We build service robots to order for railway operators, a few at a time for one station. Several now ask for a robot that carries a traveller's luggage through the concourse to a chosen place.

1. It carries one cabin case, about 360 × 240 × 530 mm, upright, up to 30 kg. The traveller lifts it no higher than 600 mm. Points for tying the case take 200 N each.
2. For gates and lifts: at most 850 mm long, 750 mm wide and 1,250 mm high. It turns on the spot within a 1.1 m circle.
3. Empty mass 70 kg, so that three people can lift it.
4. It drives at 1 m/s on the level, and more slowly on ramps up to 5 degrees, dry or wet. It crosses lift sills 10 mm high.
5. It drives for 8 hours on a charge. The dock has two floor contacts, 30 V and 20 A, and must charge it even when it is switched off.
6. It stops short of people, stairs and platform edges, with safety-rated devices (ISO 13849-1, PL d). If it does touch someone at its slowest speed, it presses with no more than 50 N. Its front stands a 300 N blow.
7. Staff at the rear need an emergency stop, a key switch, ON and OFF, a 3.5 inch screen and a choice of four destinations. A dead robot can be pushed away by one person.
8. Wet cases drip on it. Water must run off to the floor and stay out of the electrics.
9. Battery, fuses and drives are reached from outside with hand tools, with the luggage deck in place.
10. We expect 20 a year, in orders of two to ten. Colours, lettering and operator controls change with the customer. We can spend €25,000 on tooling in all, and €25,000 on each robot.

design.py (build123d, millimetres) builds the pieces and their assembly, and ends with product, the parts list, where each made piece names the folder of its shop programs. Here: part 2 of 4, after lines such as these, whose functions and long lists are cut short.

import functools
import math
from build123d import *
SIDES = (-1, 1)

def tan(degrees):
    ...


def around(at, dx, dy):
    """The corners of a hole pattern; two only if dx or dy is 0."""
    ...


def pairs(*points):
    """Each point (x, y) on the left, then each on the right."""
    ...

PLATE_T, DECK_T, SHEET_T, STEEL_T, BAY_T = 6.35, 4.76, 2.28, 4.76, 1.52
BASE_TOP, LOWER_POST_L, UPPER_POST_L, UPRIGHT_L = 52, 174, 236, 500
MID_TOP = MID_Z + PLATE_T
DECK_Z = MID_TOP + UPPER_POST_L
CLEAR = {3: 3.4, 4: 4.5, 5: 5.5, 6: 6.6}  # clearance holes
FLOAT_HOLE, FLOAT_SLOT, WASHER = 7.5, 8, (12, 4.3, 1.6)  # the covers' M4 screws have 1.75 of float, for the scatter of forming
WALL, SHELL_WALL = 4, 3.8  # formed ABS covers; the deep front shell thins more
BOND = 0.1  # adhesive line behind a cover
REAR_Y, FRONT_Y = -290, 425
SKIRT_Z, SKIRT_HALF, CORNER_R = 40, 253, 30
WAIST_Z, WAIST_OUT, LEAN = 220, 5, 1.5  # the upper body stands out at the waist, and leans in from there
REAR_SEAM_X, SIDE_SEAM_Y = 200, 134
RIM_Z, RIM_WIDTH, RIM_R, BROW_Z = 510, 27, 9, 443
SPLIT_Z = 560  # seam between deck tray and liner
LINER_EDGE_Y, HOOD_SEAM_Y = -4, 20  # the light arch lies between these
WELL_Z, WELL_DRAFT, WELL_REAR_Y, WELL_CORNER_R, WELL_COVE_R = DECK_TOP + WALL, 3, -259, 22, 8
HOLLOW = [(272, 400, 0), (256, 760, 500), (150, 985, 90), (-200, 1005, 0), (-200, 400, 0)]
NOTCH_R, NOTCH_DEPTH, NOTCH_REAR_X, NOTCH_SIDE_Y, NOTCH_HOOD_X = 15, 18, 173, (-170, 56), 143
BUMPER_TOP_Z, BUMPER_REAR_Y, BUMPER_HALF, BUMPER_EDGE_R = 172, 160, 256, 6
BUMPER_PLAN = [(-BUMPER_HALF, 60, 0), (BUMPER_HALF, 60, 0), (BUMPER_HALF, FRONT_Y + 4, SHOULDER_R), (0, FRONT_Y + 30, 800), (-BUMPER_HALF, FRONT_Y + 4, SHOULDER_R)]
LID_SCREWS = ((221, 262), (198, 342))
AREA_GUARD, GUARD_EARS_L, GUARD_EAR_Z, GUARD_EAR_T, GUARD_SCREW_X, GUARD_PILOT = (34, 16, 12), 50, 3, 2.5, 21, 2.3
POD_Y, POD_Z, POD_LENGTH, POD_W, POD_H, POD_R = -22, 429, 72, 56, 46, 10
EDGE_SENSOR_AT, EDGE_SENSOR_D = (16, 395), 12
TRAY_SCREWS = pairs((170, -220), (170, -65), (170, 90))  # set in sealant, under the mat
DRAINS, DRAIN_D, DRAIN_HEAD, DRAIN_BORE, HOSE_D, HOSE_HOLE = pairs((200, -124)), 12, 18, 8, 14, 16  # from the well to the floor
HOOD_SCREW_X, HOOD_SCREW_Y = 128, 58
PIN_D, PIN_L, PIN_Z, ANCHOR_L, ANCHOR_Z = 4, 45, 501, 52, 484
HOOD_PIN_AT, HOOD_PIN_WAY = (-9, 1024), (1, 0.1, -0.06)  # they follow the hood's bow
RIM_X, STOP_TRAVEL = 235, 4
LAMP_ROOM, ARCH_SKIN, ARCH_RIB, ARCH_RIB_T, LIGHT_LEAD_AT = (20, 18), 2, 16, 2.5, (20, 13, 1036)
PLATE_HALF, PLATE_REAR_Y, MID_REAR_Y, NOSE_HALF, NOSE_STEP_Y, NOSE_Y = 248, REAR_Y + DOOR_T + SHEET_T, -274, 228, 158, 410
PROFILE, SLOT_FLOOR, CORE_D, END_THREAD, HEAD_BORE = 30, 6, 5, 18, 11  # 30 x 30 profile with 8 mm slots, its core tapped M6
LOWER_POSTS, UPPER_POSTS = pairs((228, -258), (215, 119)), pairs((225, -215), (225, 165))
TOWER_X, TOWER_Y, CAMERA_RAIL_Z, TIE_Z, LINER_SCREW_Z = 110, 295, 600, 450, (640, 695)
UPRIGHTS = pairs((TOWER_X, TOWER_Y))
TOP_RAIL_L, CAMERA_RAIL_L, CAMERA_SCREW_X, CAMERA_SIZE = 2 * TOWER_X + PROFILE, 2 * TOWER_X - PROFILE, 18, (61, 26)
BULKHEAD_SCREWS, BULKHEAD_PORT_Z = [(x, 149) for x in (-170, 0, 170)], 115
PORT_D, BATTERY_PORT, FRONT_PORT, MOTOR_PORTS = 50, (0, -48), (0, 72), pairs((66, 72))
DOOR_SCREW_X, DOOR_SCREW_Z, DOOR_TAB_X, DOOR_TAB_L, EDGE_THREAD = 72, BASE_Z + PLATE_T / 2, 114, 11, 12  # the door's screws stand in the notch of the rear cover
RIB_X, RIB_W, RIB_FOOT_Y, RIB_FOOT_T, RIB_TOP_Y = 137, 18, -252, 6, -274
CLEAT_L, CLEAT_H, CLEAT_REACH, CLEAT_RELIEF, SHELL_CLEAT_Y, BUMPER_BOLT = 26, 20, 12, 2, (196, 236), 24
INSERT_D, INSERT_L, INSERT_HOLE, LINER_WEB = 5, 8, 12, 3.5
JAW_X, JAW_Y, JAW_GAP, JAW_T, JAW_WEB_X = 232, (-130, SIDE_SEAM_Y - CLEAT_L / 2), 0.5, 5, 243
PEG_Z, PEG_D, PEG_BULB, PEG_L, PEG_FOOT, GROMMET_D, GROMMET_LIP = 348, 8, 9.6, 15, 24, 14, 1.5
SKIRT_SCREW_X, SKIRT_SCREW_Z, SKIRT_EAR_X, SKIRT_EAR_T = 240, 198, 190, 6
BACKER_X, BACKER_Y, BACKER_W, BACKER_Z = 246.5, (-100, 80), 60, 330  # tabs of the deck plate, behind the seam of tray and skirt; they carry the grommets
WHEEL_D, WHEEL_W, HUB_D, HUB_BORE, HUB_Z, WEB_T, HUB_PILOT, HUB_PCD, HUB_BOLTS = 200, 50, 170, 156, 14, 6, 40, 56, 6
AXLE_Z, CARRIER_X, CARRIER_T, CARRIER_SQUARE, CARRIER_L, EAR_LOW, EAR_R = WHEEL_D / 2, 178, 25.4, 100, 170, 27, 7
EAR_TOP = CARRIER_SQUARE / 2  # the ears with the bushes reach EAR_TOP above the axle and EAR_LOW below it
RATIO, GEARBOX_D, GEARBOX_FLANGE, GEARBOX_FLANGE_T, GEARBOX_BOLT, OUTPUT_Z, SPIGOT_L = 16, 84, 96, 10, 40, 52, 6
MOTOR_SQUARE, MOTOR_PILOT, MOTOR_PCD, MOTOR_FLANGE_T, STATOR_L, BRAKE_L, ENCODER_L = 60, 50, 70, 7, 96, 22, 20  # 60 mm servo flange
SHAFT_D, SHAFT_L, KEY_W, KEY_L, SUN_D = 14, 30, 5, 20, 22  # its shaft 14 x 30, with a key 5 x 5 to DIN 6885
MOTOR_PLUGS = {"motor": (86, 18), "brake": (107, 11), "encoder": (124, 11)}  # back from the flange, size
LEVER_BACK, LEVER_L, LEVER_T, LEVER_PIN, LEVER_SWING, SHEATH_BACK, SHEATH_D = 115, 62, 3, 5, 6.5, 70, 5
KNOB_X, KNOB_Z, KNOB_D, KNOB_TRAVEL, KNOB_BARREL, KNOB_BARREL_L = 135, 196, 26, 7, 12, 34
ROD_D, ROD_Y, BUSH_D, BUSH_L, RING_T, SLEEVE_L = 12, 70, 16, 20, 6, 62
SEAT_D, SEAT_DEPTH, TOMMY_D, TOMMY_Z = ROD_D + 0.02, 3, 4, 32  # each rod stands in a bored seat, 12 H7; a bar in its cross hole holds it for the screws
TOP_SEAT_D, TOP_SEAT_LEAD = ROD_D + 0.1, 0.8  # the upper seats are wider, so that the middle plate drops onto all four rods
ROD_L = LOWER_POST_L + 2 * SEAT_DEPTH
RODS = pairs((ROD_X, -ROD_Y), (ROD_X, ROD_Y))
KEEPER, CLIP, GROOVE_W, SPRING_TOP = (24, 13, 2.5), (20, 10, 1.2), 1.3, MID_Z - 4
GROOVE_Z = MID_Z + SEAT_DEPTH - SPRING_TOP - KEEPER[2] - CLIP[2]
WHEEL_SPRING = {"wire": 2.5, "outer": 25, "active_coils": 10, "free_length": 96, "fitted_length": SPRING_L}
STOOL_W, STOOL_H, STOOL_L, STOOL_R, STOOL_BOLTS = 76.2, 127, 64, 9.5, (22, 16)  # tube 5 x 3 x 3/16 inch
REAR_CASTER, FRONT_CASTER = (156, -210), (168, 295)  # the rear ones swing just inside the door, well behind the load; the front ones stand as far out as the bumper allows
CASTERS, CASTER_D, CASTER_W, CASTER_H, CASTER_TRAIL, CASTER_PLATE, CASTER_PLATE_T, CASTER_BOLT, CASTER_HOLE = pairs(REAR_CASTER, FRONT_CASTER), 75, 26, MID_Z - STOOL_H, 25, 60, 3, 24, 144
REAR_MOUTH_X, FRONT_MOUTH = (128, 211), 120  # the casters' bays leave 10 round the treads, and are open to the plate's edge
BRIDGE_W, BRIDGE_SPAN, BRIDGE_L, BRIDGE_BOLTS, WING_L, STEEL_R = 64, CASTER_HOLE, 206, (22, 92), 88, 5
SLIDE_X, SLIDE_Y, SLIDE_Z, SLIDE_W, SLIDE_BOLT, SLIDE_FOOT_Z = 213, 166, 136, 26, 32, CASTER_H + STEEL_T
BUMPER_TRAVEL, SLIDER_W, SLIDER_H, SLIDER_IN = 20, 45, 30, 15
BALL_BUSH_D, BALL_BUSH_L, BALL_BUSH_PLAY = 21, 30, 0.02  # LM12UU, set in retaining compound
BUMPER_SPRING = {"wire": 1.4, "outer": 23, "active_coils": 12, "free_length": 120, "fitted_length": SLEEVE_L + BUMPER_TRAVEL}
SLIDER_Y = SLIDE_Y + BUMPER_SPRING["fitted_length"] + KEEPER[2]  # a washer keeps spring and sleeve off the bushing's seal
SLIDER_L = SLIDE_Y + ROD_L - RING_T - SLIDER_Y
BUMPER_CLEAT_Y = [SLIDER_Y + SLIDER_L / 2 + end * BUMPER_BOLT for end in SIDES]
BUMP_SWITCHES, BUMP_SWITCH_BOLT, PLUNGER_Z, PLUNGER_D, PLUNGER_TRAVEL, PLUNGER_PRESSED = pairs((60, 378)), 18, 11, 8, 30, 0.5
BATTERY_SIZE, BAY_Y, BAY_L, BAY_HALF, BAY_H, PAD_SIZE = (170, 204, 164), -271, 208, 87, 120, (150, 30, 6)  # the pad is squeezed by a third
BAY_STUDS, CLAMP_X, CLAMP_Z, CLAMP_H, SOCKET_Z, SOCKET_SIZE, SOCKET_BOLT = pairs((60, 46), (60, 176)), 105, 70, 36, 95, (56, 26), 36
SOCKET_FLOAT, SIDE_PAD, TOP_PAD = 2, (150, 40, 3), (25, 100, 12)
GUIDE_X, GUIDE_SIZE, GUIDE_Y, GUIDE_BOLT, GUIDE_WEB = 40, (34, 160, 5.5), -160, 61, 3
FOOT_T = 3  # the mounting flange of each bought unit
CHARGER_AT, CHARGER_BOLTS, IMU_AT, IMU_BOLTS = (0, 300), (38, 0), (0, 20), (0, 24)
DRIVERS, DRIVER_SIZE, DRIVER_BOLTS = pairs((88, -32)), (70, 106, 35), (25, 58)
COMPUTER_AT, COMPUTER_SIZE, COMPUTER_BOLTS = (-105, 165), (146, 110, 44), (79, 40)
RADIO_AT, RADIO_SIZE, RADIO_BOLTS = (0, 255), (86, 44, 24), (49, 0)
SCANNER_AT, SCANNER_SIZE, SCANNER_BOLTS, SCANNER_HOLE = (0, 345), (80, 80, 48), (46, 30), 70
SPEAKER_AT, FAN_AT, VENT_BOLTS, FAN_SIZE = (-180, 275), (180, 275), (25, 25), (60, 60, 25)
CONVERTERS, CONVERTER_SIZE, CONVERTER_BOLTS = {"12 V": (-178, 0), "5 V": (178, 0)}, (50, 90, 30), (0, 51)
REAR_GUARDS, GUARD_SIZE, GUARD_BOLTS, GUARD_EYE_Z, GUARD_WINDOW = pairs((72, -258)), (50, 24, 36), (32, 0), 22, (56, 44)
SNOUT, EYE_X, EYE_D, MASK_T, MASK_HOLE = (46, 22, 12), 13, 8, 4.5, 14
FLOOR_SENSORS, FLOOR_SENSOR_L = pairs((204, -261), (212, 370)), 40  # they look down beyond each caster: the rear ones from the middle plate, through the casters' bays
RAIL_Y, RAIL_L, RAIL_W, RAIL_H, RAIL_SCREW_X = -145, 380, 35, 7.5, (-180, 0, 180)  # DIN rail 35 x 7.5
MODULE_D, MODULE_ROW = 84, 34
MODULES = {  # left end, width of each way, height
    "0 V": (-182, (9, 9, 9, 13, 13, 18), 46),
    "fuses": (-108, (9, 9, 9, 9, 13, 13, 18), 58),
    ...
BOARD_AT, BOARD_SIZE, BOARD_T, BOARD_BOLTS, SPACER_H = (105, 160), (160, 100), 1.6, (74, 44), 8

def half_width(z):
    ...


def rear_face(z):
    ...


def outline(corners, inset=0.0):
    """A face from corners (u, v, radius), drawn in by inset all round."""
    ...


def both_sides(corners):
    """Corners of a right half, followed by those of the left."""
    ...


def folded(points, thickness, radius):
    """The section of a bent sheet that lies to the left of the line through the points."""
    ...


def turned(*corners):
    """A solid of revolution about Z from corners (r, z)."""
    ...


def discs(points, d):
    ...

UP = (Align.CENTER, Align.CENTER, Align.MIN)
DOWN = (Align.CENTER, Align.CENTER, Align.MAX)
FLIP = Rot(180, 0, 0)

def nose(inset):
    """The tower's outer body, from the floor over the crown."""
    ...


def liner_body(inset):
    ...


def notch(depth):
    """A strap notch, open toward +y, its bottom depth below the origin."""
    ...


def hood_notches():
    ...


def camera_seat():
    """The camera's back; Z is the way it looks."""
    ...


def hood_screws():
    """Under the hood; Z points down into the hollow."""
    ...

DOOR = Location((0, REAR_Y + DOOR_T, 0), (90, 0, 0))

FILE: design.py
@functools.cache
def make_right_bumper_bracket():
    """It stands on a slider, lies against the bumper's side, and is screwed through its lid."""
    seat, lid, (rear, front), x = SLIDE_Z + SLIDER_H / 2, BUMPER_TOP_Z - WALL, LID_SCREWS, BUMPER_SCREWS[-1][0]
    with BuildPart() as part:
        with BuildSketch(Plane.XY.offset(seat)):
            add(outline([(x + 6, rear[1] - 8, 0), (BUMPER_HALF, rear[1] - 8, 0), (BUMPER_HALF, front[1] + 8, 0), (x + 6, front[1] + 8, 0)]))
            with Locations((x + 3, sum(BUMPER_CLEAT_Y) / 2)):
                RectangleRounded(22, BUMPER_CLEAT_Y[1] - BUMPER_CLEAT_Y[0] + 20, 6)
        extrude(amount=lid - seat)
        with Locations((x + 8, rear[1] - 8, seat)):  # a leg runs down the bumper's side, beside the slider
            Box(BUMPER_HALF - x - 8, front[1] - rear[1] + 16, SLIDER_H + 10, align=(Align.MIN, Align.MIN, Align.MAX))
        with BuildSketch(Plane.XY.offset(lid)):
            add(outline([(rear[0] - 7, rear[1] - 8, 6), (BUMPER_HALF, rear[1] - 8, 0), (BUMPER_HALF, front[1] + 8, 0), (front[0] - 10, front[1] + 8, 6)]))
        extrude(amount=-5)
        extrude(Plane.XY.offset(lid) * discs(LID_SCREWS, 12), amount=-INSERT_HOLE)
        split(bisect_by=Plane((BUMPER_HALF, 0, SKIRT_Z), z_dir=(1, 0, tan(LEAN))).offset(-WALL - BOND), keep=Keep.BOTTOM)
        chamfer(part.edges().filter_by(Axis.Y).group_by(Axis.Z)[-1].sort_by(Axis.X)[-1], 2.5)
        with Locations(*[(*at, lid) for at in LID_SCREWS]):
            Hole(INSERT_D / 2, INSERT_HOLE)
        with Locations(*[Pos(x, y, seat) * FLIP for y in BUMPER_CLEAT_Y]):
            Hole(INSERT_D / 2, INSERT_HOLE)
    return part.part


def make_left_bumper_bracket():
    with BuildPart() as part:
        add(make_right_bumper_bracket())
        mirror(about=Plane.YZ, mode=Mode.REPLACE)
    return part.part


def make_fascia_rib():
    """From the middle plate to the deck plate; the door's tongue stands behind it."""
    back = lambda z: rear_face(z) + WALL + BOND
    rear, front, foot = DOOR.position.Y + SHEET_T + 0.5, RIB_TOP_Y + 8, MID_TOP + RIB_FOOT_T
    with BuildPart() as part:
        side_view = [(RIB_FOOT_Y + 9, MID_TOP, 0), (RIB_FOOT_Y + 9, foot, 2), (front, foot, 5), (front, DECK_Z, 0), (back(DECK_Z), DECK_Z, 0), (back(340), 340, 0), (rear, 332, 0), (rear, MID_TOP, 0)]
        extrude(Plane.YZ * outline(side_view), amount=RIB_W / 2, both=True)
        with BuildSketch(Plane.XY.offset(foot)):
            with Locations((0, RIB_FOOT_Y)):
                SlotOverall(FLOAT_SLOT, CLEAR[4], rotation=90)
        extrude(amount=-RIB_FOOT_T, mode=Mode.SUBTRACT)
        with Locations((0, RIB_TOP_Y, DECK_Z)):
            Hole(INSERT_D / 2, INSERT_HOLE)
    return part.part


def make_liner_rib():
    """Between the liner's back and an upright; two nuts lie in pockets behind its web."""
    front, (low, high) = TOWER_Y - PROFILE / 2, LINER_SCREW_Z
    with BuildPart() as part:
        with BuildSketch(Plane.YZ):
            add(outline([(front, low - 15, 0), (front, high + 15, 0), (front - 40, high + 15, 0), (front - 40, low - 15, 0)]))
            add(outline(HOLLOW, -WALL - BOND), mode=Mode.SUBTRACT)
        extrude(amount=PROFILE / 2, both=True)
        extrude(Plane.XZ.offset(-front) * discs([(0, z) for z in LINER_SCREW_Z], CLEAR[4]), amount=LINER_WEB, mode=Mode.SUBTRACT)
        with BuildSketch(Plane.XZ.offset(LINER_WEB - front)):
            with Locations(*[(0, z) for z in LINER_SCREW_Z]):
                RegularPolygon(NUTS[4][0] / 2 + 0.15, 6, major_radius=False)
        extrude(amount=40, mode=Mode.SUBTRACT)
    return part.part


@functools.cache
def make_crown_bridge():
    """It hangs in the shell's crown and takes the two screws that come up through the liner."""
    half = HOOD_SCREW_X + 12
    with BuildPart() as part:
        with BuildSketch(Plane.XZ.offset(-HOOD_SCREW_Y)):
            add(outline(both_sides([(half, 1150, 0), (half, 980, 0), (half - 24, 980, 0), (half - 24, 1050, 25)])))
        extrude(amount=9, both=True)
        add(nose(SHELL_WALL + BOND), mode=Mode.INTERSECT)
        split(bisect_by=Plane(hood_screws()[0]).offset(-WALL), keep=Keep.BOTTOM)
        with Locations(*hood_screws()):
            Hole(INSERT_D / 2, WALL + INSERT_HOLE)
    return part.part


def make_strap_anchor():
    """It fills the deck's rim round a notch, and carries the pin. +x is outward from the middle of the rim."""
    outer = lambda z: half_width(z) - RIM_X - WALL - BOND
    inner = lambda z: half_width(SPLIT_Z) - RIM_WIDTH - (SPLIT_Z - z) * tan(WELL_DRAFT) - RIM_X + WALL + BOND
    top, radius = RIM_Z - WALL - BOND, RIM_R - WALL - BOND
    with BuildPart() as part:
        extrude(Plane.XZ * outline([(outer(ANCHOR_Z), ANCHOR_Z, 0), (outer(top), top, radius), (inner(top), top, radius), (inner(ANCHOR_Z), ANCHOR_Z, 0)]), amount=ANCHOR_L / 2, both=True)
        extrude(Plane.YZ * Pos(0, RIM_Z) * notch(NOTCH_DEPTH), amount=30, both=True, mode=Mode.SUBTRACT)
        extrude(Plane.XZ.offset(PIN_L / 2) * discs([(0, PIN_Z)], PIN_D + 2 * BOND), amount=-ANCHOR_L, mode=Mode.SUBTRACT)
    return part.part


def hood_pin(side):
    """At the pin's inner end, Z along it."""
    return Plane((side * NOTCH_HOOD_X, *HOOD_PIN_AT), z_dir=(side * HOOD_PIN_WAY[0], *HOOD_PIN_WAY[1:])).offset(-PIN_L / 2)


@functools.cache
def make_right_hood_rail():
    """It fills the hood's edge, and carries a strap pin and half of the light arch."""
    end = NOTCH_HOOD_X + ANCHOR_L / 2
    with BuildPart() as part:
        with Locations((0.2, HOOD_SEAM_Y - ARCH_RIB_T - 0.5, 1010)):
            Box(end, 68, 80, align=(Align.MIN, Align.MAX, Align.MIN))
        add(liner_body(WALL + BOND), mode=Mode.INTERSECT)
        add(hood_notches(), mode=Mode.SUBTRACT)
        with Locations(LIGHT_LEAD_AT):  # way for the light bar's lead
            Box(14, 16, 40, align=UP, mode=Mode.SUBTRACT)
        extrude(hood_pin(1) * discs([(0, 0)], PIN_D + 2 * BOND), amount=ANCHOR_L + 5, mode=Mode.SUBTRACT)
    return part.part


def make_left_hood_rail():
    with BuildPart() as part:
        add(make_right_hood_rail())
        mirror(about=Plane.YZ, mode=Mode.REPLACE)
    return part.part


# ================================================================ frame
def cleat_x(outside, wall=WALL):
    return outside - wall - BOND - CLEAT_REACH


JAWS = pairs(*[(JAW_X, y) for y in JAW_Y])
SHELL_SCREWS = pairs(*[(cleat_x(half_width(MID_TOP), SHELL_WALL), y) for y in SHELL_CLEAT_Y])
BUMPER_SCREWS = pairs(*[(cleat_x(BUMPER_HALF - (SLIDE_Z + SLIDER_H / 2 - SKIRT_Z) * tan(LEAN)), y) for y in BUMPER_CLEAT_Y])
BRIDGE_SCREWS = [spot for at in pairs(FRONT_CASTER) for spot in around(at, *BRIDGE_BOLTS)]
STOOL_SCREWS = [spot for at in pairs(REAR_CASTER) for spot in around(at, *STOOL_BOLTS)]
GUIDE_SCREWS = [spot for at in pairs((GUIDE_X, GUIDE_Y)) for spot in around(at, 0, GUIDE_BOLT)]
SLIDE_SCREWS = around((SLIDE_X - FRONT_CASTER[0], 0), 0, SLIDE_BOLT)  # on a caster bridge
BASE_UNIT_SCREWS = [*around(IMU_AT, *IMU_BOLTS), *(spot for at in BUMP_SWITCHES for spot in around(at, BUMP_SWITCH_BOLT, 0))]
UNITS = [(COMPUTER_AT, COMPUTER_BOLTS), (RADIO_AT, RADIO_BOLTS), (SCANNER_AT, SCANNER_BOLTS), (SPEAKER_AT, VENT_BOLTS)]
UNITS += [(at, bolts) for places, bolts in ((DRIVERS, DRIVER_BOLTS), (CONVERTERS.values(), CONVERTER_BOLTS), (REAR_GUARDS, GUARD_BOLTS)) for at in places]
UNIT_SCREWS = [spot for at, bolts in UNITS for spot in around(at, *bolts)]
RAIL_SCREWS = [(x, RAIL_Y) for x in RAIL_SCREW_X]
PORTS = [BATTERY_PORT, FRONT_PORT, *MOTOR_PORTS]
AFT = Rot(90, 0, 0)  # Z along -y
DOOR_THREADS = [Pos(x, y, PLATE_T / 2) * AFT for x, y in pairs((DOOR_SCREW_X, PLATE_REAR_Y))]
SKIRT_THREADS = [Pos(x, y, PLATE_T / 2) * AFT for x, y in pairs((SKIRT_EAR_X, MID_REAR_Y))]


def make_bottom_plate():
    """It is of steel: it seats the rods, takes the bumper's blows and keeps the weight low."""
    wheel, gearbox = (CARRIER_X + HUB_Z - 4, WHEEL_D / 2 + 2), (CARRIER_X - CARRIER_T - 6, CARRIER_SQUARE / 2 + 4)
    bay = [(PLATE_HALF, wheel[1], 3), (wheel[0], wheel[1], 6), (wheel[0], gearbox[1], 3), (gearbox[0], gearbox[1], 6)]
    edge = [(PLATE_HALF, PLATE_REAR_Y, 22), *((x, -y, r) for x, y, r in bay), *bay[::-1], (PLATE_HALF, NOSE_STEP_Y, 3), (NOSE_HALF, NOSE_STEP_Y, 4), (NOSE_HALF, NOSE_Y, 50)]
    with BuildPart() as part:
        with BuildSketch():
            add(outline(both_sides(edge)))
            for points, d in (
                (CASTERS, CASTER_HOLE),
                ([CHARGER_AT], 30),
                (DRAINS, HOSE_HOLE),
                (FLOOR_SENSORS[1::2], EDGE_SENSOR_D + 0.4),
                ([*LOWER_POSTS, *RODS], CLEAR[6]),
                ([*BRIDGE_SCREWS, *((x, BAY_Y + y) for x, y in BAY_STUDS)], CLEAR[5]),
                (BULKHEAD_SCREWS, 5),
                ([*BASE_UNIT_SCREWS, *around(CHARGER_AT, *CHARGER_BOLTS)], 4),
            ):
                add(discs(points, d), mode=Mode.SUBTRACT)
            with Locations(*pairs((sum(REAR_MOUTH_X) / 2, REAR_CASTER[1] - CASTER_HOLE / 2))):
                Rectangle(REAR_MOUTH_X[1] - REAR_MOUTH_X[0], CASTER_HOLE, mode=Mode.SUBTRACT)
            with Locations(*pairs((FRONT_CASTER[0] + CASTER_HOLE / 2, FRONT_CASTER[1]))):
                Rectangle(CASTER_HOLE, FRONT_MOUTH, mode=Mode.SUBTRACT)
        extrude(amount=PLATE_T)
        with Locations(*[(x, y, PLATE_T) for x, y in RODS]):
            CounterSinkHole(SEAT_D / 2, SEAT_D / 2 + CHAMFER, SEAT_DEPTH, counter_sink_angle=90)
        with Locations(*DOOR_THREADS):
            Hole(4 / 2, EDGE_THREAD)
    return part.part


def make_middle_plate():
    """It carries the electronics, holds the rods' tops and roofs the scanner's slot."""
    with BuildPart() as part:
        with BuildSketch():
            add(outline([(0, FRONT_Y - 3, 1200), *both_sides([(PLATE_HALF, FRONT_Y - 30, 76), (PLATE_HALF, MID_REAR_Y, 12)])]))
            for points, d in (
                ([SCANNER_AT], SCANNER_HOLE),
                (PORTS, PORT_D),
                (DRAINS, HOSE_HOLE),
                ([*LOWER_POSTS, *RODS, *UPPER_POSTS, *UPRIGHTS, *STOOL_SCREWS], CLEAR[6]),
                (FLOOR_SENSORS[::2], EDGE_SENSOR_D + 0.4),
                ([*UNIT_SCREWS, *RAIL_SCREWS, *GUIDE_SCREWS, *around(FAN_AT, *VENT_BOLTS), *pairs((RIB_X, RIB_FOOT_Y))], 4),
                (around(BOARD_AT, *BOARD_BOLTS), 3),
            ):
                add(discs(points, d), mode=Mode.SUBTRACT)
            for x, length in ((6.5, 50), (19.5, 32)):  # grilles under speaker and fan
                with Locations(*around(SPEAKER_AT, x, 0), *around(FAN_AT, x, 0)):
                    SlotOverall(length, 6.5, rotation=90, mode=Mode.SUBTRACT)
            with Locations(*pairs(*[(JAW_WEB_X + 9, y) for y in JAW_Y])):  # notches for the skirts' jaws
                RectangleRounded(20, CLEAT_L + 2, 0.8, mode=Mode.SUBTRACT)
            with Locations(*[(x + math.copysign(8, x), y) for x, y in SHELL_SCREWS]):
                SlotOverall(16 + FLOAT_HOLE, FLOAT_HOLE, mode=Mode.SUBTRACT)
        extrude(amount=PLATE_T)
        with Locations(*RODS):
            r = TOP_SEAT_D / 2
            add(turned((0, 0), (r + TOP_SEAT_LEAD, 0), (r, TOP_SEAT_LEAD), (r, SEAT_DEPTH), (0, SEAT_DEPTH)), mode=Mode.SUBTRACT)
        with Locations(*SKIRT_THREADS):
            Hole(4 / 2, EDGE_THREAD)
    return part.part

def make_deck_plate():
    """It carries the load, and is a closed roof over the electronics."""
    half, rear, front, flange = UPPER_POSTS[-1][0] + 10, RIB_TOP_Y + 12, TOWER_Y - PROFILE / 2, TOWER_X + PROFILE / 2
    ear = [(RIB_X - 12, rear, 3), (RIB_X - 12, RIB_TOP_Y - 8, 3), (RIB_X + 12, RIB_TOP_Y - 8, 3), (RIB_X + 12, rear, 3)]
    pod_way = [(half, POD_Y - 30, 4), (half - 23, POD_Y - 30, 6), (half - 23, EDGE_SENSOR_AT[0] + 20, 6), (half, EDGE_SENSOR_AT[0] + 20, 4)]
    with BuildPart() as part:
        with BuildSketch():
            add(outline(both_sides([*ear, (half, rear, 20), *pod_way, (half, 190, 15), (flange + 20, front - 18, 10)])))
            with Locations(*pairs((RIB_X, RIB_TOP_Y))):
                SlotOverall(FLOAT_SLOT, CLEAR[4], rotation=90, mode=Mode.SUBTRACT)
            for points, d in ((UPPER_POSTS, CLEAR[6]), (DRAINS, HOSE_HOLE), (TRAY_SCREWS, 4)):
                add(discs(points, d), mode=Mode.SUBTRACT)
        extrude(amount=DECK_T)
        extrude(Plane.YZ * folded([(front - 25, 0), (front - DECK_T, 0), (front - DECK_T, TIE_Z - DECK_Z - 12)], DECK_T, 6), amount=flange, both=True)
        extrude(Plane.XZ.offset(-front) * discs(pairs((TOWER_X, TIE_Z - DECK_Z)), 4), amount=DECK_T, mode=Mode.SUBTRACT)
        for y in BACKER_Y:
            tab = Plane.XZ.offset(-y) * folded([(half - 10, 0), (BACKER_X - DECK_T, 0), (BACKER_X - DECK_T, BACKER_Z - DECK_Z)], DECK_T, 6)
            extrude([tab, tab.mirror(Plane.YZ)], amount=BACKER_W / 2, both=True)
        extrude(Plane.YZ * discs([(y, PEG_Z - DECK_Z) for y in BACKER_Y], GROMMET_D), amount=BACKER_X, both=True, mode=Mode.SUBTRACT)
    return part.part


def profile_corners():
    half = PROFILE / 2
    slot = [(4.1, half, 0.5), (4.1, half - 2.2, 0.5), (8.25, half - 2.2, 0.5), (8.25, 9.8, 0.5), (4.4, SLOT_FLOOR, 0.5)]
    side = [(half, half, 2), *both_sides(slot)]
    return [(round(x * c - y * s, 2), round(x * s + y * c, 2), r) for c, s in ((1, 0), (0, 1), (-1, 0), (0, -1)) for x, y, r in side]


@functools.cache
def profile(length, tapped=True):
    with BuildPart() as part:
        with BuildSketch():
            add(outline(profile_corners()))
            Circle(CORE_D / 2, mode=Mode.SUBTRACT)
        extrude(amount=length)
        if tapped:
            with Locations(FLIP, Pos(0, 0, length)):
                Hole(6 / 2, END_THREAD)
    return part.part


def make_lower_post():
    return profile(LOWER_POST_L)


def make_upper_post():
    return profile(UPPER_POST_L)


# Cross holes of the profiles, each on the face that its screw enters.
ON_X, ON_Y = Location((PROFILE / 2, 0, 0), (0, 90, 0)), Location((0, PROFILE / 2, 0), (-90, 0, 0))
UPRIGHT_JOINT = Pos(0, 0, CAMERA_RAIL_Z - MID_TOP) * ON_X
UPRIGHT_HOLES = [Pos(0, 0, z - MID_TOP) * ON_Y for z in (TIE_Z, *LINER_SCREW_Z)]
TOP_RAIL_JOINTS = [Pos(0, 0, TOP_RAIL_L / 2 + side * TOWER_X) * ON_Y for side in SIDES]
CAMERA_RAIL_HOLES = [Pos(0, 0, CAMERA_RAIL_L / 2 + side * CAMERA_SCREW_X) * ON_Y for side in SIDES]


def make_upright():
    with BuildPart() as part:
        add(profile(UPRIGHT_L))
        with Locations(UPRIGHT_JOINT):
            CounterBoreHole(CLEAR[6] / 2, HEAD_BORE / 2, PROFILE / 2 - SLOT_FLOOR)
        with Locations(*UPRIGHT_HOLES):
            Hole(CLEAR[4] / 2)
    return part.part


def make_top_rail():
    with BuildPart() as part:
        add(profile(TOP_RAIL_L, tapped=False))
        with Locations(*TOP_RAIL_JOINTS):
            CounterBoreHole(CLEAR[6] / 2, HEAD_BORE / 2, PROFILE / 2 - SLOT_FLOOR)
    return part.part


def make_camera_rail():
    with BuildPart() as part:
        add(profile(CAMERA_RAIL_L))
        with Locations(*CAMERA_RAIL_HOLES):
            Hole(CLEAR[4] / 2)
    return part.part


CAMERA_FOOT = Pos(0, TOWER_Y - PROFILE / 2, CAMERA_RAIL_Z) * AFT


def make_camera_bracket():
    """It rises from the rail's rear face, and leans forward."""
    seat = Plane(CAMERA_FOOT.inverse() * camera_seat().location)
    corner, top = seat.origin - seat.y_dir * seat.origin.Z / seat.y_dir.Z, seat.origin + seat.y_dir * math.copysign(16, seat.y_dir.Y)
    with BuildPart() as part:
        extrude(Plane.YZ * folded([(-PROFILE / 2, 0), (corner.Y, 0), (top.Y, top.Z)], SHEET_T, SHEET_T), amount=CAMERA_SCREW_X + 12, both=True)
        extrude(discs(pairs((CAMERA_SCREW_X, 0)), 5.4), amount=SHEET_T, mode=Mode.SUBTRACT)
        extrude(seat * discs(pairs((CAMERA_SCREW_X, 0)), CLEAR[3]), amount=-SHEET_T, mode=Mode.SUBTRACT)
    return part.part


def make_bulkhead():
    """It closes the scanner's slot at the rear."""
    with BuildPart() as part:
        extrude(Plane.YZ * folded([(0, LOWER_POST_L - 1), (0, 0), (NOSE_STEP_Y - SIDE_SEAM_Y - 1, 0)], SHEET_T, SHEET_T), amount=PLATE_HALF, both=True)
        extrude(discs([(x, y - SIDE_SEAM_Y) for x, y in BULKHEAD_SCREWS], CLEAR[5]), amount=SHEET_T, mode=Mode.SUBTRACT)
        with BuildSketch(Plane.XZ):
            add(discs([(0, BULKHEAD_PORT_Z - BASE_TOP)], PORT_D))
            add(discs(pairs((KNOB_X, KNOB_Z - BASE_TOP)), KNOB_BARREL + 0.4))
            with Locations(*pairs((SKIRT_SCREW_X, SKIRT_SCREW_Z - BASE_TOP))):
                SlotOverall(FLOAT_SLOT, CLEAR[4])
        extrude(amount=-SHEET_T, mode=Mode.SUBTRACT)
    return part.part


def make_caster_bridge():
    """The origin lies on the caster's plate; the wing on +x carries a slide bracket."""
    drop, leg = BASE_TOP - CASTER_H, BRIDGE_SPAN / 2
    with BuildPart() as part:
        extrude(Plane.YZ * folded([(-BRIDGE_L / 2, drop), (-leg, drop), (-leg, 0), (leg, 0), (leg, drop), (BRIDGE_L / 2, drop)], STEEL_T, STEEL_R), amount=BRIDGE_W / 2, both=True)
        with BuildSketch():
            tip = SLIDE_SCREWS[0][0] + SLIDE_W / 2
            add(outline([(0, -WING_L / 2, 0), (tip, -WING_L / 2, 4), (tip, WING_L / 2, 4), (0, WING_L / 2, 0)]))
            add(discs(SLIDE_SCREWS, CLEAR[5]), mode=Mode.SUBTRACT)
        extrude(amount=STEEL_T)
        with Locations(*around((0, 0), CASTER_BOLT, CASTER_BOLT)):
            Hole(CLEAR[6] / 2)
        with Locations(*around((0, 0), *BRIDGE_BOLTS)):
            Hole(5 / 2)
    return part.part


def make_caster_stool():
    """It stands on a rear caster's plate and carries the middle plate, beside the post that brings the load down."""
    with BuildPart() as part:
        with BuildSketch(Plane.XZ):
            with Locations((0, STOOL_H / 2)):
                RectangleRounded(STOOL_W, STOOL_H, STOOL_R)
                RectangleRounded(STOOL_W - 2 * STEEL_T, STOOL_H - 2 * STEEL_T, STOOL_R - STEEL_T, mode=Mode.SUBTRACT)
        extrude(amount=STOOL_L / 2, both=True)
        extrude(discs(around((0, 0), CASTER_BOLT, CASTER_BOLT), 6), amount=STEEL_T, mode=Mode.SUBTRACT)
        extrude(Plane.XY.offset(STOOL_H) * discs(around((0, 0), *STOOL_BOLTS), 6), amount=-STEEL_T, mode=Mode.SUBTRACT)
    return part.part


def make_battery_guide():
    """It hangs under the middle plate, frames the foam that holds the battery down, and limits a jump; both ends lead in."""
    width, length, height = GUIDE_SIZE
    with BuildPart() as part:
        extrude(Plane.YZ * outline(both_sides([(length / 2, 0, 0), (length / 2, height / 2, 0), (length / 2 - 12, height, 0)])), amount=width / 2, both=True)
        Box(TOP_PAD[0] + 3, TOP_PAD[1] + 3, height, align=UP, mode=Mode.SUBTRACT)
        with Locations(*[(x, y, height) for x, y in around((0, 0), 0, GUIDE_BOLT)]):
            CounterBoreHole(CLEAR[4] / 2, 8.5 / 2, height - GUIDE_WEB)
    return part.part


def make_battery_bay():
    """The origin lies in the middle of its open rear edge."""
    length, wall, neck = BAY_L, BAY_HALF + BAY_T, 2 * BAY_T + 2
    with BuildPart() as part:
        with BuildSketch():
            add(outline(both_sides([(wall - neck, 0, 2), (wall - neck, length - neck, 1)])))
        extrude(amount=BAY_T)
        extrude(Plane.XZ.offset(-neck - 1) * folded([(-wall, BAY_H), (-wall, 0), (wall, 0), (wall, BAY_H)], BAY_T, BAY_T), amount=2 * neck + 4 - length)
        extrude(Plane.YZ * folded([(length - 20, 0), (length + BAY_T, 0), (length + BAY_T, BAY_H)], BAY_T, BAY_T), amount=wall - 2 * neck, both=True)
        ear = Plane.XY.offset(CLAMP_Z) * folded([(BAY_HALF, 20), (BAY_HALF, 0), (CLAMP_X + 12, 0)], BAY_T, BAY_T)
        extrude([ear, ear.mirror(Plane.YZ)], amount=CLAMP_H / 2, both=True)
        extrude(discs(BAY_STUDS, 5), amount=BAY_T, mode=Mode.SUBTRACT)
        extrude(Plane.XZ * discs(pairs((CLAMP_X, CLAMP_Z)), 6.4), amount=-BAY_T, mode=Mode.SUBTRACT)
        with BuildSketch(Plane.XZ.offset(-length)):
            with Locations((0, SOCKET_Z)):
                RectangleRounded(*SOCKET_SIZE, 2)
            add(discs(pairs((SOCKET_BOLT, SOCKET_Z)), 4))
        extrude(amount=-BAY_T, mode=Mode.SUBTRACT)
    return part.part


def make_battery_clamp():
    with BuildPart() as part:
        with BuildSketch():
            RectangleRounded(2 * CLAMP_X + 24, CLAMP_H, 5)
            add(discs(pairs((CLAMP_X, 0)), CLEAR[5]), mode=Mode.SUBTRACT)
        extrude(amount=STEEL_T)
    return part.part


def make_slide_bracket():
    """It holds a bumper rod by both ends."""
    height = SLIDE_Z - SLIDE_FOOT_Z
    with BuildPart() as part:
        extrude(Plane.YZ * folded([(-STEEL_T, height + 14), (-STEEL_T, 0), (ROD_L + STEEL_T, 0), (ROD_L + STEEL_T, height + 14)], STEEL_T, STEEL_R), amount=SLIDE_W / 2, both=True)
        extrude(Plane.XZ * discs([(0, height)], CLEAR[6]), amount=2 * ROD_L, both=True, mode=Mode.SUBTRACT)
        extrude(discs(around((0, FRONT_CASTER[1] - SLIDE_Y), 0, SLIDE_BOLT), 5), amount=STEEL_T, mode=Mode.SUBTRACT)
    return part.part


SLIDER_HOLES = [(BUMPER_SCREWS[-1][0] - SLIDE_X, y - SLIDER_Y - SLIDER_L / 2) for y in BUMPER_CLEAT_Y]
SLIDER_ENDS = [Location((0, end * SLIDER_L / 2, 0), (-90 * end, 0, 0)) for end in SIDES]


def make_slider():
    with BuildPart() as part:
        with Locations((SLIDER_W / 2 - SLIDER_IN, 0)):
            Box(SLIDER_W, SLIDER_L, SLIDER_H)
        with Locations(*SLIDER_ENDS):
            CounterSinkHole((BALL_BUSH_D + BALL_BUSH_PLAY) / 2, BALL_BUSH_D / 2 + CHAMFER, SLIDER_L / 2, counter_sink_angle=90)
        with Locations(*SLIDER_HOLES):
            Hole(FLOAT_HOLE / 2)
    return part.part


def make_main_board():
    with BuildPart() as part:
        with BuildSketch():
            RectangleRounded(*BOARD_SIZE, 3)
            add(discs(around((0, 0), *BOARD_BOLTS), 3.2), mode=Mode.SUBTRACT)
        extrude(amount=BOARD_T)
    return part.part


# ================================================================ running gear
# A drive unit is drawn about its axle: Z outward from the carrier's outer face, Y up.
GEARBOX_BOLTS = around((0, 0), GEARBOX_BOLT, GEARBOX_BOLT)
MOTOR_BOLTS = [tuple(place.position)[:2] for place in PolarLocations(MOTOR_PCD / 2, 4, 45).locations]
WHEEL_BOLTS = [tuple(place.position)[:2] for place in PolarLocations(HUB_PCD / 2, HUB_BOLTS).locations]
CHAMFER, ROD_DRILL = 0.5, 23


def carrier_outline(inset=0.0):
    square, end = CARRIER_SQUARE / 2, CARRIER_L / 2
    return outline(both_sides([(end, EAR_TOP, 2), (end, -EAR_LOW, 2), (square, -EAR_LOW, EAR_R), (square, -square, 4)]), inset)


def make_carrier():
    with BuildPart() as part:
        extrude(carrier_outline(), amount=-CARRIER_T)
        CounterSinkHole(GEARBOX_D / 2, GEARBOX_D / 2 + CHAMFER, counter_sink_angle=90)
        with Locations(*GEARBOX_BOLTS):
            Hole(6 / 2)
        with Locations(*[Location((side * ROD_Y, y, -CARRIER_T / 2), (turn, 0, 0)) for side in SIDES for y, turn in ((EAR_TOP, -90), (-EAR_LOW, 90))]):
            CounterSinkHole(BUSH_D / 2, BUSH_D / 2 + CHAMFER, (EAR_TOP + EAR_LOW) / 2, counter_sink_angle=90)
    return part.part


def make_wheel_hub():
    outer, bore, pilot, end, web = HUB_D / 2, HUB_BORE / 2, HUB_PILOT / 2, HUB_Z + WHEEL_W, OUTPUT_Z + WEB_T
    with BuildPart() as part:
        add(turned((bore, HUB_Z), (outer - 1, HUB_Z), (outer, HUB_Z + 1), (outer, end), (bore, end), (bore, web, 2), (pilot, web), (pilot, OUTPUT_Z + CHAMFER), (pilot + CHAMFER, OUTPUT_Z), (bore, OUTPUT_Z, 2)))
        with Locations(*WHEEL_BOLTS):
            Hole(CLEAR[6] / 2, end)
    return part.part


def make_guide_rod():
    r, point = ROD_D / 2, CORE_D / 2 * tan(31)
    end = [(0, ROD_DRILL + point), (CORE_D / 2, ROD_DRILL), (CORE_D / 2, END_THREAD), (3, END_THREAD), (3, 0), (r - CHAMFER, 0), (r, CHAMFER)]
    with BuildPart() as part:
        add(turned(*end, *((u, ROD_L - z) for u, z in end[::-1])))
        add(Pos(0, 0, GROOVE_Z) * tube(ROD_D + 2, CLIP[1], GROOVE_W), mode=Mode.SUBTRACT)
        extrude(Plane.YZ * discs([(0, TOMMY_Z)], TOMMY_D), amount=ROD_D, both=True, mode=Mode.SUBTRACT)
    return part.part


def tube(outside, inside, length):
    with BuildPart() as part:
        Cylinder(outside / 2, length, align=UP)
        Hole(inside / 2)
    return part.part


def make_wheel_spring():
    return tube(WHEEL_SPRING["outer"], WHEEL_SPRING["outer"] - 2 * WHEEL_SPRING["wire"], WHEEL_SPRING["fitted_length"])


def make_bumper_spring():
    return tube(BUMPER_SPRING["outer"], BUMPER_SPRING["outer"] - 2 * BUMPER_SPRING["wire"], BUMPER_SPRING["fitted_length"])


# ================================================================ bought: running gear
def make_tyre():
    return turned((HUB_D / 2 + 0.05, HUB_Z), (WHEEL_D / 2, HUB_Z, 6), (WHEEL_D / 2, HUB_Z + WHEEL_W, 6), (HUB_D / 2 + 0.05, HUB_Z + WHEEL_W))


def make_gearbox_housing():
    """Flange, ring gear and bearing seat."""
    r = GEARBOX_D / 2
    with BuildPart() as part:
        with BuildSketch():
            RectangleRounded(GEARBOX_FLANGE, GEARBOX_FLANGE, 8)
            Circle(r - 2, mode=Mode.SUBTRACT)
            add(discs(GEARBOX_BOLTS, CLEAR[6]), mode=Mode.SUBTRACT)
        extrude(amount=GEARBOX_FLANGE_T)
        add(turned((MOTOR_PILOT / 2, -SPIGOT_L), (r - 0.6, -SPIGOT_L), (r - 0.03, 0.6 - SPIGOT_L), (r - 0.03, 37), (r - 1, 38), (34, 38), (34, 13), (30, 13), (30, -2), (MOTOR_PILOT / 2, -2)))
        extrude(Plane.XY.offset(-SPIGOT_L) * discs(MOTOR_BOLTS, 5), amount=12, mode=Mode.SUBTRACT)
    return part.part


def make_gearbox_output():
    """Planets, their carrier, and the flange for the wheel; it is hollow for the sun and the motor's shaft."""
    # One of the two stages is drawn, its planets as one with the carrier
    pilot, room, floor = HUB_PILOT / 2 - 0.02, SUN_D / 2 + 1, SHAFT_L - SPIGOT_L + 2
    with BuildPart() as part:
        add(turned((0, floor), (room, floor), (room, 10), (29, 10), (29, 12.5), (19.97, 12.5), (19.97, 39), (35, 39), (35, OUTPUT_Z), (pilot, OUTPUT_Z), (pilot, OUTPUT_Z + 4), (pilot - 1, OUTPUT_Z + 5), (0, OUTPUT_Z + 5)))
        with PolarLocations(SUN_D / 2 + 9.5, 3):
            Cylinder(9, 10, align=UP)
        extrude(Plane.XY.offset(OUTPUT_Z) * discs(WHEEL_BOLTS, 6), amount=-12, mode=Mode.SUBTRACT)
    return part.part


def motor_section():
    """Square, with a flute at each corner for the key."""
    with BuildSketch() as sketch:
        Rectangle(MOTOR_SQUARE, MOTOR_SQUARE)
        with PolarLocations(MOTOR_PCD / 2 + 5, 4, 45):
            SlotOverall(21, 11, mode=Mode.SUBTRACT)
    return sketch.sketch


def motor_plug(name):
    back, size = MOTOR_PLUGS[name]
    with BuildPart() as part:
        with Locations((0, MOTOR_SQUARE / 2, -back)):
            Box(24, size, size, align=(Align.CENTER, Align.MIN, Align.CENTER))
        chamfer(part.edges().filter_by(Axis.X).group_by(Axis.Y)[-1], 1.5)
    return part.part


def make_motor_stator():
    """The motor's parts have their origin on its flange."""
    with BuildPart() as part:
        with BuildSketch():
            RectangleRounded(MOTOR_SQUARE, MOTOR_SQUARE, 6)
            add(discs(MOTOR_BOLTS, CLEAR[5]), mode=Mode.SUBTRACT)
        extrude(amount=-MOTOR_FLANGE_T)
        extrude(Plane.XY.offset(-MOTOR_FLANGE_T) * motor_section(), amount=MOTOR_FLANGE_T - STATOR_L)
        Cylinder(MOTOR_PILOT / 2 - 0.02, 3, align=UP)
        add(motor_plug("motor"))
        with BuildSketch(Plane.XY.offset(-SHEATH_BACK)):  # stop for the release cable's sheath
            add(outline(both_sides([(10, MOTOR_SQUARE / 2 - 1, 0), (6, LEVER_L + 6, 4)])))
            add(discs([(0, LEVER_L)], SHEATH_D), mode=Mode.SUBTRACT)
        extrude(amount=2, both=True)
        add(turned((0, 3), (8, 3), (8, -1), (16, -1), (16, -11), (26, -11), (26, -83), (16, -83), (16, -94), (8, -94), (8, -STATOR_L), (0, -STATOR_L)), mode=Mode.SUBTRACT)
    return part.part


def make_motor_winding():
    return turned((17, -22), (19, -22), (19, -13, 2), (25, -13, 2), (25, -22), (26, -22), (26, -72), (25, -72), (25, -81, 2), (19, -81, 2), (19, -72), (17, -72))


def make_motor_rotor():
    """Shaft with its key, magnets, brake disc and code disc."""
    r = SHAFT_D / 2 - 0.01
    with BuildPart() as part:
        add(turned((0, SHAFT_L), (r - 0.5, SHAFT_L), (r, SHAFT_L - 0.5), (r, -22), (16.4, -22), (16.4, -72), (r, -72), (r, -98), (22, -98), (22, -101), (4, -101), (4, -124), (15, -124), (15, -125), (0, -125)))
        with Locations((0, SHAFT_D / 2 - 0.5, SHAFT_L - 3)):
            Box(KEY_W - 0.02, KEY_W, KEY_L, align=DOWN)
    return part.part


def make_gearbox_sun():
    """Its sleeve is keyed to the motor's shaft."""
    start, end = 3.1 - SPIGOT_L, SHAFT_L - SPIGOT_L
    with BuildPart() as part:
        add(turned((SHAFT_D / 2, start), (SUN_D / 2, start), (SUN_D / 2, end), (SHAFT_D / 2, end)))
        with Locations((0, SHAFT_D / 2 + 2.3, start)):
            Box(KEY_W, KEY_W, end - start, align=(Align.CENTER, Align.MAX, Align.MIN), mode=Mode.SUBTRACT)
    return part.part


def make_gearbox_seal():
    """A lip seal; it is drawn as it is before it goes in."""
    return turned((34.1, 33), (34.1, 38), (21, 38), (19.7, 35.5), (19.7, 34.5), (21.7, 34.5), (23, 36.5), (32.5, 36.5), (32.5, 33))


def make_motor_brake():
    with BuildPart() as part:
        extrude(Plane.XY.offset(-STATOR_L) * motor_section(), amount=-BRAKE_L)
        add(motor_plug("brake"))
        add(turned((0, -STATOR_L), (23, -STATOR_L), (23, -101.3), (6, -101.3), (6, -STATOR_L - BRAKE_L), (0, -STATOR_L - BRAKE_L)), mode=Mode.SUBTRACT)
        with Locations(*LEVER_PIVOTS):
            Hole(LEVER_PIN / 2 + 0.05, 6)
    return part.part


LEVER_PIVOTS = [Location((side * MOTOR_SQUARE / 2, 0, -LEVER_BACK), (0, side * 90, 0)) for side in SIDES]


def make_brake_lever():
    """The yoke of the hand release; the brake's own springs draw it back."""
    inside, arch = MOTOR_SQUARE / 2 + 1, MOTOR_SQUARE / 2 + 16
    with BuildPart() as part:
        with BuildSketch(Plane.XY.offset(-LEVER_BACK)):
            add(outline(both_sides([(5, LEVER_L + 5, 3), (5, arch + 7, 3), (inside + 6, arch + 7, 10), (inside + 6, -5, 2), (inside, -5, 2), (inside, arch, 4)])))
        extrude(amount=LEVER_T / 2, both=True)
        with Locations(*LEVER_PIVOTS):
            Cylinder(LEVER_PIN / 2, 10)
    return part.part


def make_release_barrel():
    """Z points forward from the bulkhead."""
    r, room = KNOB_BARREL / 2, -4 - KNOB_TRAVEL - 3
    return turned((3.05, 3), (8.5, 3, 1), (8.5, 0), (r, 0), (r, -KNOB_BARREL_L), (SHEATH_D / 2, -KNOB_BARREL_L), (SHEATH_D / 2, room), (4.6, room), (4.6, -4), (3.05, -4))


def make_release_knob():
    collar = -4 - KNOB_TRAVEL
    return turned((0, collar - 3), (4.5, collar - 3), (4.5, collar), (3, collar), (3, 10), (6, 10), (KNOB_D / 2, 17, 2), (KNOB_D / 2, 24, 3), (0, 24))


def make_ball_bush():  # its balls and their cage are drawn as one with the sleeve
    return tube(BALL_BUSH_D, ROD_D + 0.06, BALL_BUSH_L)


def make_spring_clip():
    """It is open toward -x."""
    outside, groove, thickness = CLIP
    with BuildPart() as part:
        add(tube(outside, groove, thickness))
        Box(outside, 0.87 * groove, thickness, align=(Align.MAX, Align.CENTER, Align.MIN), mode=Mode.SUBTRACT)
    return part.part


def make_motor_encoder():
    with BuildPart() as part:
        extrude(Plane.XY.offset(-STATOR_L - BRAKE_L) * motor_section(), amount=-ENCODER_L)
        add(motor_plug("encoder"))
        with Locations((0, 0, -STATOR_L - BRAKE_L)):
            Cylinder(24, ENCODER_L - 4, align=DOWN, mode=Mode.SUBTRACT)
    return part.part


def make_caster_plate():
    """A caster's parts have their origin on the top of its plate."""
    with BuildPart() as part:
        with BuildSketch():
            RectangleRounded(CASTER_PLATE, CASTER_PLATE, 5)
            add(discs(around((0, 0), CASTER_BOLT, CASTER_BOLT), CLEAR[6]), mode=Mode.SUBTRACT)
        extrude(amount=-CASTER_PLATE_T)
        add(turned((0, -CASTER_PLATE_T), (22, -CASTER_PLATE_T), (22, -8), (6, -8), (6, -11.2), (14, -11.2), (14, -14), (0, -14)))
    return part.part


CASTER_AXLE = Location((0, -CASTER_TRAIL, CASTER_D / 2 - CASTER_H), (0, 90, 0))


def make_caster_fork():
    axle, inside = CASTER_AXLE.position, CASTER_W / 2 + 1.5
    with BuildPart() as part:
        extrude(Plane.YZ * outline([(16, -8.1, 0), (16, -20, 8), (axle.Y + 6, axle.Z - 11, 8), (axle.Y - 13, axle.Z - 11, 8), (axle.Y - 9, -30, 20), (-17, -8.1, 0)]), amount=inside + 2.5, both=True)
        with Locations((0, 0, -11.1)):
            Box(2 * inside, 120, CASTER_H, align=DOWN, mode=Mode.SUBTRACT)
            Cylinder(24, 3, align=UP)
        Cylinder(6.05, 30, mode=Mode.SUBTRACT)
        with Locations(CASTER_AXLE):
            Cylinder(4, 2 * inside + 1)
            with Locations((0, 0, inside + 1.3), (0, 0, -inside - 1.3)):
                Cylinder(7, 5.2)
    return part.part


def make_caster_wheel():
    r, w = CASTER_D / 2, CASTER_W / 2
    half = [(4.05, w), (11, w), (13, w - 5), (r - 11, w - 5), (r - 9, w), (r, w, 6)]
    return turned(*half, *((u, -z, *rest) for u, z, *rest in half[::-1]))


# ================================================================ bought: supply and electronics
def cased(size, bolts):
    """A case on a mounting flange."""
    with BuildPart() as part:
        with BuildSketch():
            RectangleRounded(max(size[0], 2 * bolts[0] + 11), max(size[1], 2 * bolts[1] + 11), 3)
            add(discs(around((0, 0), *bolts), CLEAR[4]), mode=Mode.SUBTRACT)
        extrude(amount=FOOT_T)
        with BuildSketch():
            RectangleRounded(*size[:2], 3)
        extrude(amount=size[2])
    return part.part


def sockets(points, z, size=(10, 12, 6)):
    """A keyed plug in its socket at each point."""
    with BuildPart() as part:
        with Locations(*[(x, y, z) for x, y in points]):
            Box(*size, align=UP)
            with Locations((0, size[1] / 2, 0)):
                Box(3, 2, size[2] - 1, align=UP)
    return part.part


PLUG_H = 6
DRIVER_PLUGS = {  # x, y, width; the motor's plug has four poles at 10.16
    "bus in": (-28, -42, 10), "minus": (-14, -42, 14), "safety": (0, -42, 10), "plus": (14, -42, 14), "bus out": (28, -42, 10),
    "encoder": (-28, 42, 10), "motor": (0, 42, 42), "brake": (28, 42, 10),
}
CONVERTER_PLUGS = {"minus": (-10, -32), "plus": (10, -32), "out": (0, 32)}
COMPUTER_PLUGS = {name: ((k - 4.5) * 14, -45) for k, name in enumerate(("supply", "speaker", "screen", "camera", "bus", "battery", "radio", "scanner", "safety", "board"))}
SCANNER_PLUGS, CHARGER_POLES, SOCKET_POLES = pairs((18, -26)), pairs((8, 0)), (-13, 0, 13)


def make_servo_drive():
    with BuildPart() as part:
        add(cased(DRIVER_SIZE, DRIVER_BOLTS))
        add([sockets([(x, y)], DRIVER_SIZE[2], (width, 12, PLUG_H)) for x, y, width in DRIVER_PLUGS.values()])
        with Locations((0, 0, DRIVER_SIZE[2])), GridLocations(8, 0, 8, 1):
            Box(2, 56, 5, align=UP)
    return part.part


def make_computer():
    with BuildPart() as part:
        add(cased(COMPUTER_SIZE, COMPUTER_BOLTS))
        add(sockets(COMPUTER_PLUGS.values(), COMPUTER_SIZE[2]))
        with Locations((0, 10, COMPUTER_SIZE[2])), GridLocations(9, 0, 15, 1):
            Box(2.5, 82, 12, align=UP)
    return part.part


def make_converter():
    with BuildPart() as part:
        add(cased(CONVERTER_SIZE, CONVERTER_BOLTS))
        add(sockets(CONVERTER_PLUGS.values(), CONVERTER_SIZE[2]))
    return part.part


SNOUT_FACE = Pos(0, -GUARD_SIZE[1] / 2 - SNOUT[2], GUARD_EYE_Z) * AFT


def make_rear_guard():
    with BuildPart() as part:
        add(cased(GUARD_SIZE, GUARD_BOLTS))
        add(sockets([(0, 0)], GUARD_SIZE[2]))
        with BuildSketch(Plane(SNOUT_FACE)):
            RectangleRounded(*SNOUT[:2], 3)
        extrude(amount=-SNOUT[2])
        extrude(Plane(SNOUT_FACE) * discs(pairs((EYE_X, 0)), EYE_D), amount=-0.3, mode=Mode.SUBTRACT)
    return part.part


def make_area_guard():
    """It looks along Z from the origin; emitter and receiver each have a sealed window of their own."""
    length, width, depth = AREA_GUARD
    with BuildPart() as part:
        with BuildSketch():
            RectangleRounded(length, width, 2)
        extrude(amount=-depth)
        with BuildSketch(Plane.XY.offset(-GUARD_EAR_Z)):
            RectangleRounded(GUARD_EARS_L, width, 2)
            add(discs(pairs((GUARD_SCREW_X, 0)), CLEAR[3]), mode=Mode.SUBTRACT)
        extrude(amount=-GUARD_EAR_T)
        extrude(discs(pairs((length / 4, 0)), EYE_D), amount=-0.3, mode=Mode.SUBTRACT)
    return part.part


def make_floor_sensor():
    """Z points down from its plate."""
    return turned((0, 2.5), (5, 2.5), (5, 3), (8.5, 3, 1), (8.5, 0), (EDGE_SENSOR_D / 2, 0), (EDGE_SENSOR_D / 2, -FLOOR_SENSOR_L), (0, -FLOOR_SENSOR_L))


def make_radio():
    with BuildPart() as part:
        add(cased(RADIO_SIZE, RADIO_BOLTS))
        add(sockets([(0, 0)], RADIO_SIZE[2]))
        with Locations(*[(x, y, RADIO_SIZE[2]) for x, y in pairs((32, 12))]):  # aerials
            Cylinder(4.5, 85, align=UP)
    return part.part


def make_scanner():
    """It hangs head down through the middle plate."""
    with BuildPart() as part:
        add(cased(SCANNER_SIZE, SCANNER_BOLTS))
        add(sockets(SCANNER_PLUGS, SCANNER_SIZE[2]))
        add(turned((0, 0), (SCANNER_HOLE / 2 - 1, 0), (SCANNER_HOLE / 2 - 1, -18), (26, -46), (28, -46), (28, -50, 2), (0, -50)))
    return part.part


IMU_SIZE, BUMP_SWITCH_SIZE, SPEAKER_H, CHARGER_H, CHARGER_POLE_H = (36, 36, 16), (24, 60, 22), 26, 7, 14


def make_imu():
    with BuildPart() as part:
        add(cased(IMU_SIZE, IMU_BOLTS))
        add(sockets([(0, 0)], IMU_SIZE[2]))
    return part.part


def make_speaker():
    with BuildPart() as part:
        add(cased((8, 8, FOOT_T), VENT_BOLTS))
        add(turned((0, 0), (28, 0), (28, 5), (16, 15), (18, 15), (18, SPEAKER_H), (0, SPEAKER_H)))
        add(turned((0, 0), (26, 0), (9, 11), (0, 8)), mode=Mode.SUBTRACT)
    return part.part


def make_fan():  # its impeller is drawn as one with the frame
    width, _, height = FAN_SIZE
    with BuildPart() as part:
        with BuildSketch():
            RectangleRounded(width, width, 5)
            Circle(width / 2 - 1.5, mode=Mode.SUBTRACT)
            add(discs(around((0, 0), *VENT_BOLTS), CLEAR[4]), mode=Mode.SUBTRACT)
        extrude(amount=height)
        with Locations((0, 0, height)):
            Cylinder(13, height - 2, align=DOWN)
            Box(width, 4, 2, align=DOWN)
            Box(4, width, 2, align=DOWN)
        with Locations((0, 0, height / 2 - 1)), PolarLocations(19, 7):
            Box(16, 17, 1.2, rotation=(50, 0, 0))
    return part.part


def make_fan_guard():
    with BuildPart() as part:
        with BuildSketch():
            with Locations(Rot(0, 0, 45), Rot(0, 0, -45)):
                Rectangle(FAN_SIZE[0] + 10, 2)
            for r in (9, 18, 27):
                add(discs([(0, 0)], 2 * r + 2) - discs([(0, 0)], 2 * r - 2))
        extrude(amount=GUARD_T / 2)
        extrude(discs(around((0, 0), *VENT_BOLTS), 8.5), amount=GUARD_T)
        with Locations(*around((0, 0), *VENT_BOLTS)):
            Hole(CLEAR[4] / 2)
    return part.part

def make_din_rail():
    with BuildPart() as part:
        half = [(RAIL_W / 2, RAIL_H - 1), (13.5, RAIL_H - 1), (13.5, 0)]
        extrude(Plane.YZ * folded([*((-y, z) for y, z in half), *half[::-1]], 1, 0.8), amount=RAIL_L / 2, both=True)
        with Locations(*[(x, 0) for x in RAIL_SCREW_X]):
            Hole(CLEAR[4] / 2)
    return part.part


def module_ways(name):
    """Middle and width of each way, from the module's left end."""
    widths = MODULES[name][1]
    return [(sum(widths[:k]) + width / 2, width) for k, width in enumerate(widths)]


def make_module(name):
    """A unit that clips onto the DIN rail, with a row of terminals on each shoulder."""
    _, widths, height = MODULES[name]
    clip = [(MODULE_D / 2, 2, 0), (RAIL_W / 2 - 0.5, 2, 0), (RAIL_W / 2 - 0.5, RAIL_H - 1, 0), (RAIL_W / 2, RAIL_H - 1, 0), (RAIL_W / 2, RAIL_H, 0)]
    with BuildPart() as part:
        extrude(Plane.YZ * outline(both_sides([(22.5, height + 14, 2), (22.5, height, 0), (MODULE_D / 2, height, 1), *clip])), amount=sum(widths))
        for x, width in module_ways(name):
            with Locations(*[(x, row * MODULE_ROW, height) for row in SIDES]):
                Box(width - 2, 14, PLUG_H, align=UP)
            if "fuses" in name:
                with Locations((x, 0, height + 14)):
                    Box(width - 4, 2 * width, 7, align=UP)
    return part.part


def make_battery():
    width, length, height = BATTERY_SIZE
    with BuildPart() as part:
        Box(width, length, height, align=(Align.CENTER, Align.MIN, Align.MIN))
        fillet(part.edges(), 5)
        with Locations((0, length, SOCKET_Z - BAY_T)):
            Box(SOCKET_SIZE[0] + 2 * SOCKET_FLOAT, 26, SOCKET_SIZE[1] + 2 * SOCKET_FLOAT, mode=Mode.SUBTRACT)
        with BuildSketch(Plane.XZ.shift_origin((0, 0, height - 8))):  # handle, folded down
            add(outline(both_sides([(55, 0, 0), (55, -35, 10)])))
            add(outline(both_sides([(46, 0, 0), (46, -27, 5)])), mode=Mode.SUBTRACT)
        extrude(amount=8)
        with Locations(Pos(0, 0, height - 59) * AFT):  # inlet for a charger's cord
            add(tube(24, 18, 6))
    return part.part


def make_battery_pad(size):
    """It is drawn as it is before it is squeezed."""
    with BuildPart() as part:
        Box(*size, align=DOWN)
    return part.part


def make_battery_socket():
    """Z points out from the bay's front wall."""
    with BuildPart() as part:
        add(cased((*SOCKET_SIZE, 22), (SOCKET_BOLT, 0)))
        with BuildSketch():
            RectangleRounded(SOCKET_SIZE[0] - 0.4, SOCKET_SIZE[1] - 0.4, 2)
        extrude(amount=-BAY_T - 13)
        chamfer(part.edges().group_by(Axis.Z)[0], 1.8)
    return part.part


def make_charging_block():
    """Z points down from the bottom plate."""
    with BuildPart() as part:
        add(cased((62, 60, CHARGER_H), CHARGER_BOLTS))
        with Locations(*CHARGER_POLES):
            Hole(7 / 2)
    return part.part


def make_charging_strip():
    """Its terminal stands up through the block and the plate."""
    with BuildPart() as part:
        with Locations((5, 0, CHARGER_H)):
            Box(18, 54, 2, align=UP)
        chamfer(part.edges().filter_by(Axis.X).group_by(Axis.Z)[-1], 1.5)
        with Locations((0, 0, -CHARGER_POLE_H)):
            Cylinder(7.04 / 2, CHARGER_POLE_H + CHARGER_H, align=UP)
    return part.part


def make_bump_switch():
    with BuildPart() as part:
        add(cased(BUMP_SWITCH_SIZE, (BUMP_SWITCH_BOLT, 0)))
        with Locations(Location((0, BUMP_SWITCH_SIZE[1] / 2, PLUNGER_Z), (90, 0, 0))):
            add(turned((0, 0), (PLUNGER_D / 2 + 0.05, 0), (PLUNGER_D / 2 + 0.05, 13), (6.1, 13), (6.1, 16 + PLUNGER_TRAVEL), (0, 16 + PLUNGER_TRAVEL)), mode=Mode.SUBTRACT)
    return part.part


def make_switch_plunger():
    """Along Z, from the switch's front face; its round nose lies on the bumper's wall."""
    x, y = BUMP_SWITCHES[-1]
    wall = outline(BUMPER_PLAN, WALL + PLUNGER_D / 2 + (BASE_TOP + PLUNGER_Z - SKIRT_Z) * tan(LEAN)).outer_wire()
    r, reach = PLUNGER_D / 2, wall.closest_points(Edge.make_line((x, y), (x, 2 * y)))[0].Y - y - BUMP_SWITCH_SIZE[1] / 2
    collar = -13 - PLUNGER_PRESSED
    with BuildPart() as part:
        add(turned((0, collar - 3), (6, collar - 3), (6, collar), (r, collar), (r, reach - 0.03), (0, reach - 0.03)))
        with Locations((0, 0, reach - 0.03)):
            Sphere(r)
    return part.part


GUARD_T = 3
SONAR_L, EDGE_SENSOR_L, RANGE_SENSOR, SCREEN_D, SWITCH_L = 26, 22, (36, 54, 14), 12, 30


def make_depth_camera():
    with BuildPart() as part:
        add(turned((0, 0), (CAMERA_SIZE[0] / 2, 0, 3), (CAMERA_SIZE[0] / 2, CAMERA_SIZE[1], 2), (0, CAMERA_SIZE[1])))
        extrude(discs(pairs((CAMERA_SCREW_X, 0)), 3), amount=6, mode=Mode.SUBTRACT)
    return part.part


def make_sonar():
    return turned((0, 0), (7, 0), (7, -12), (8.5, -12), (8.5, -SONAR_L), (0, -SONAR_L))
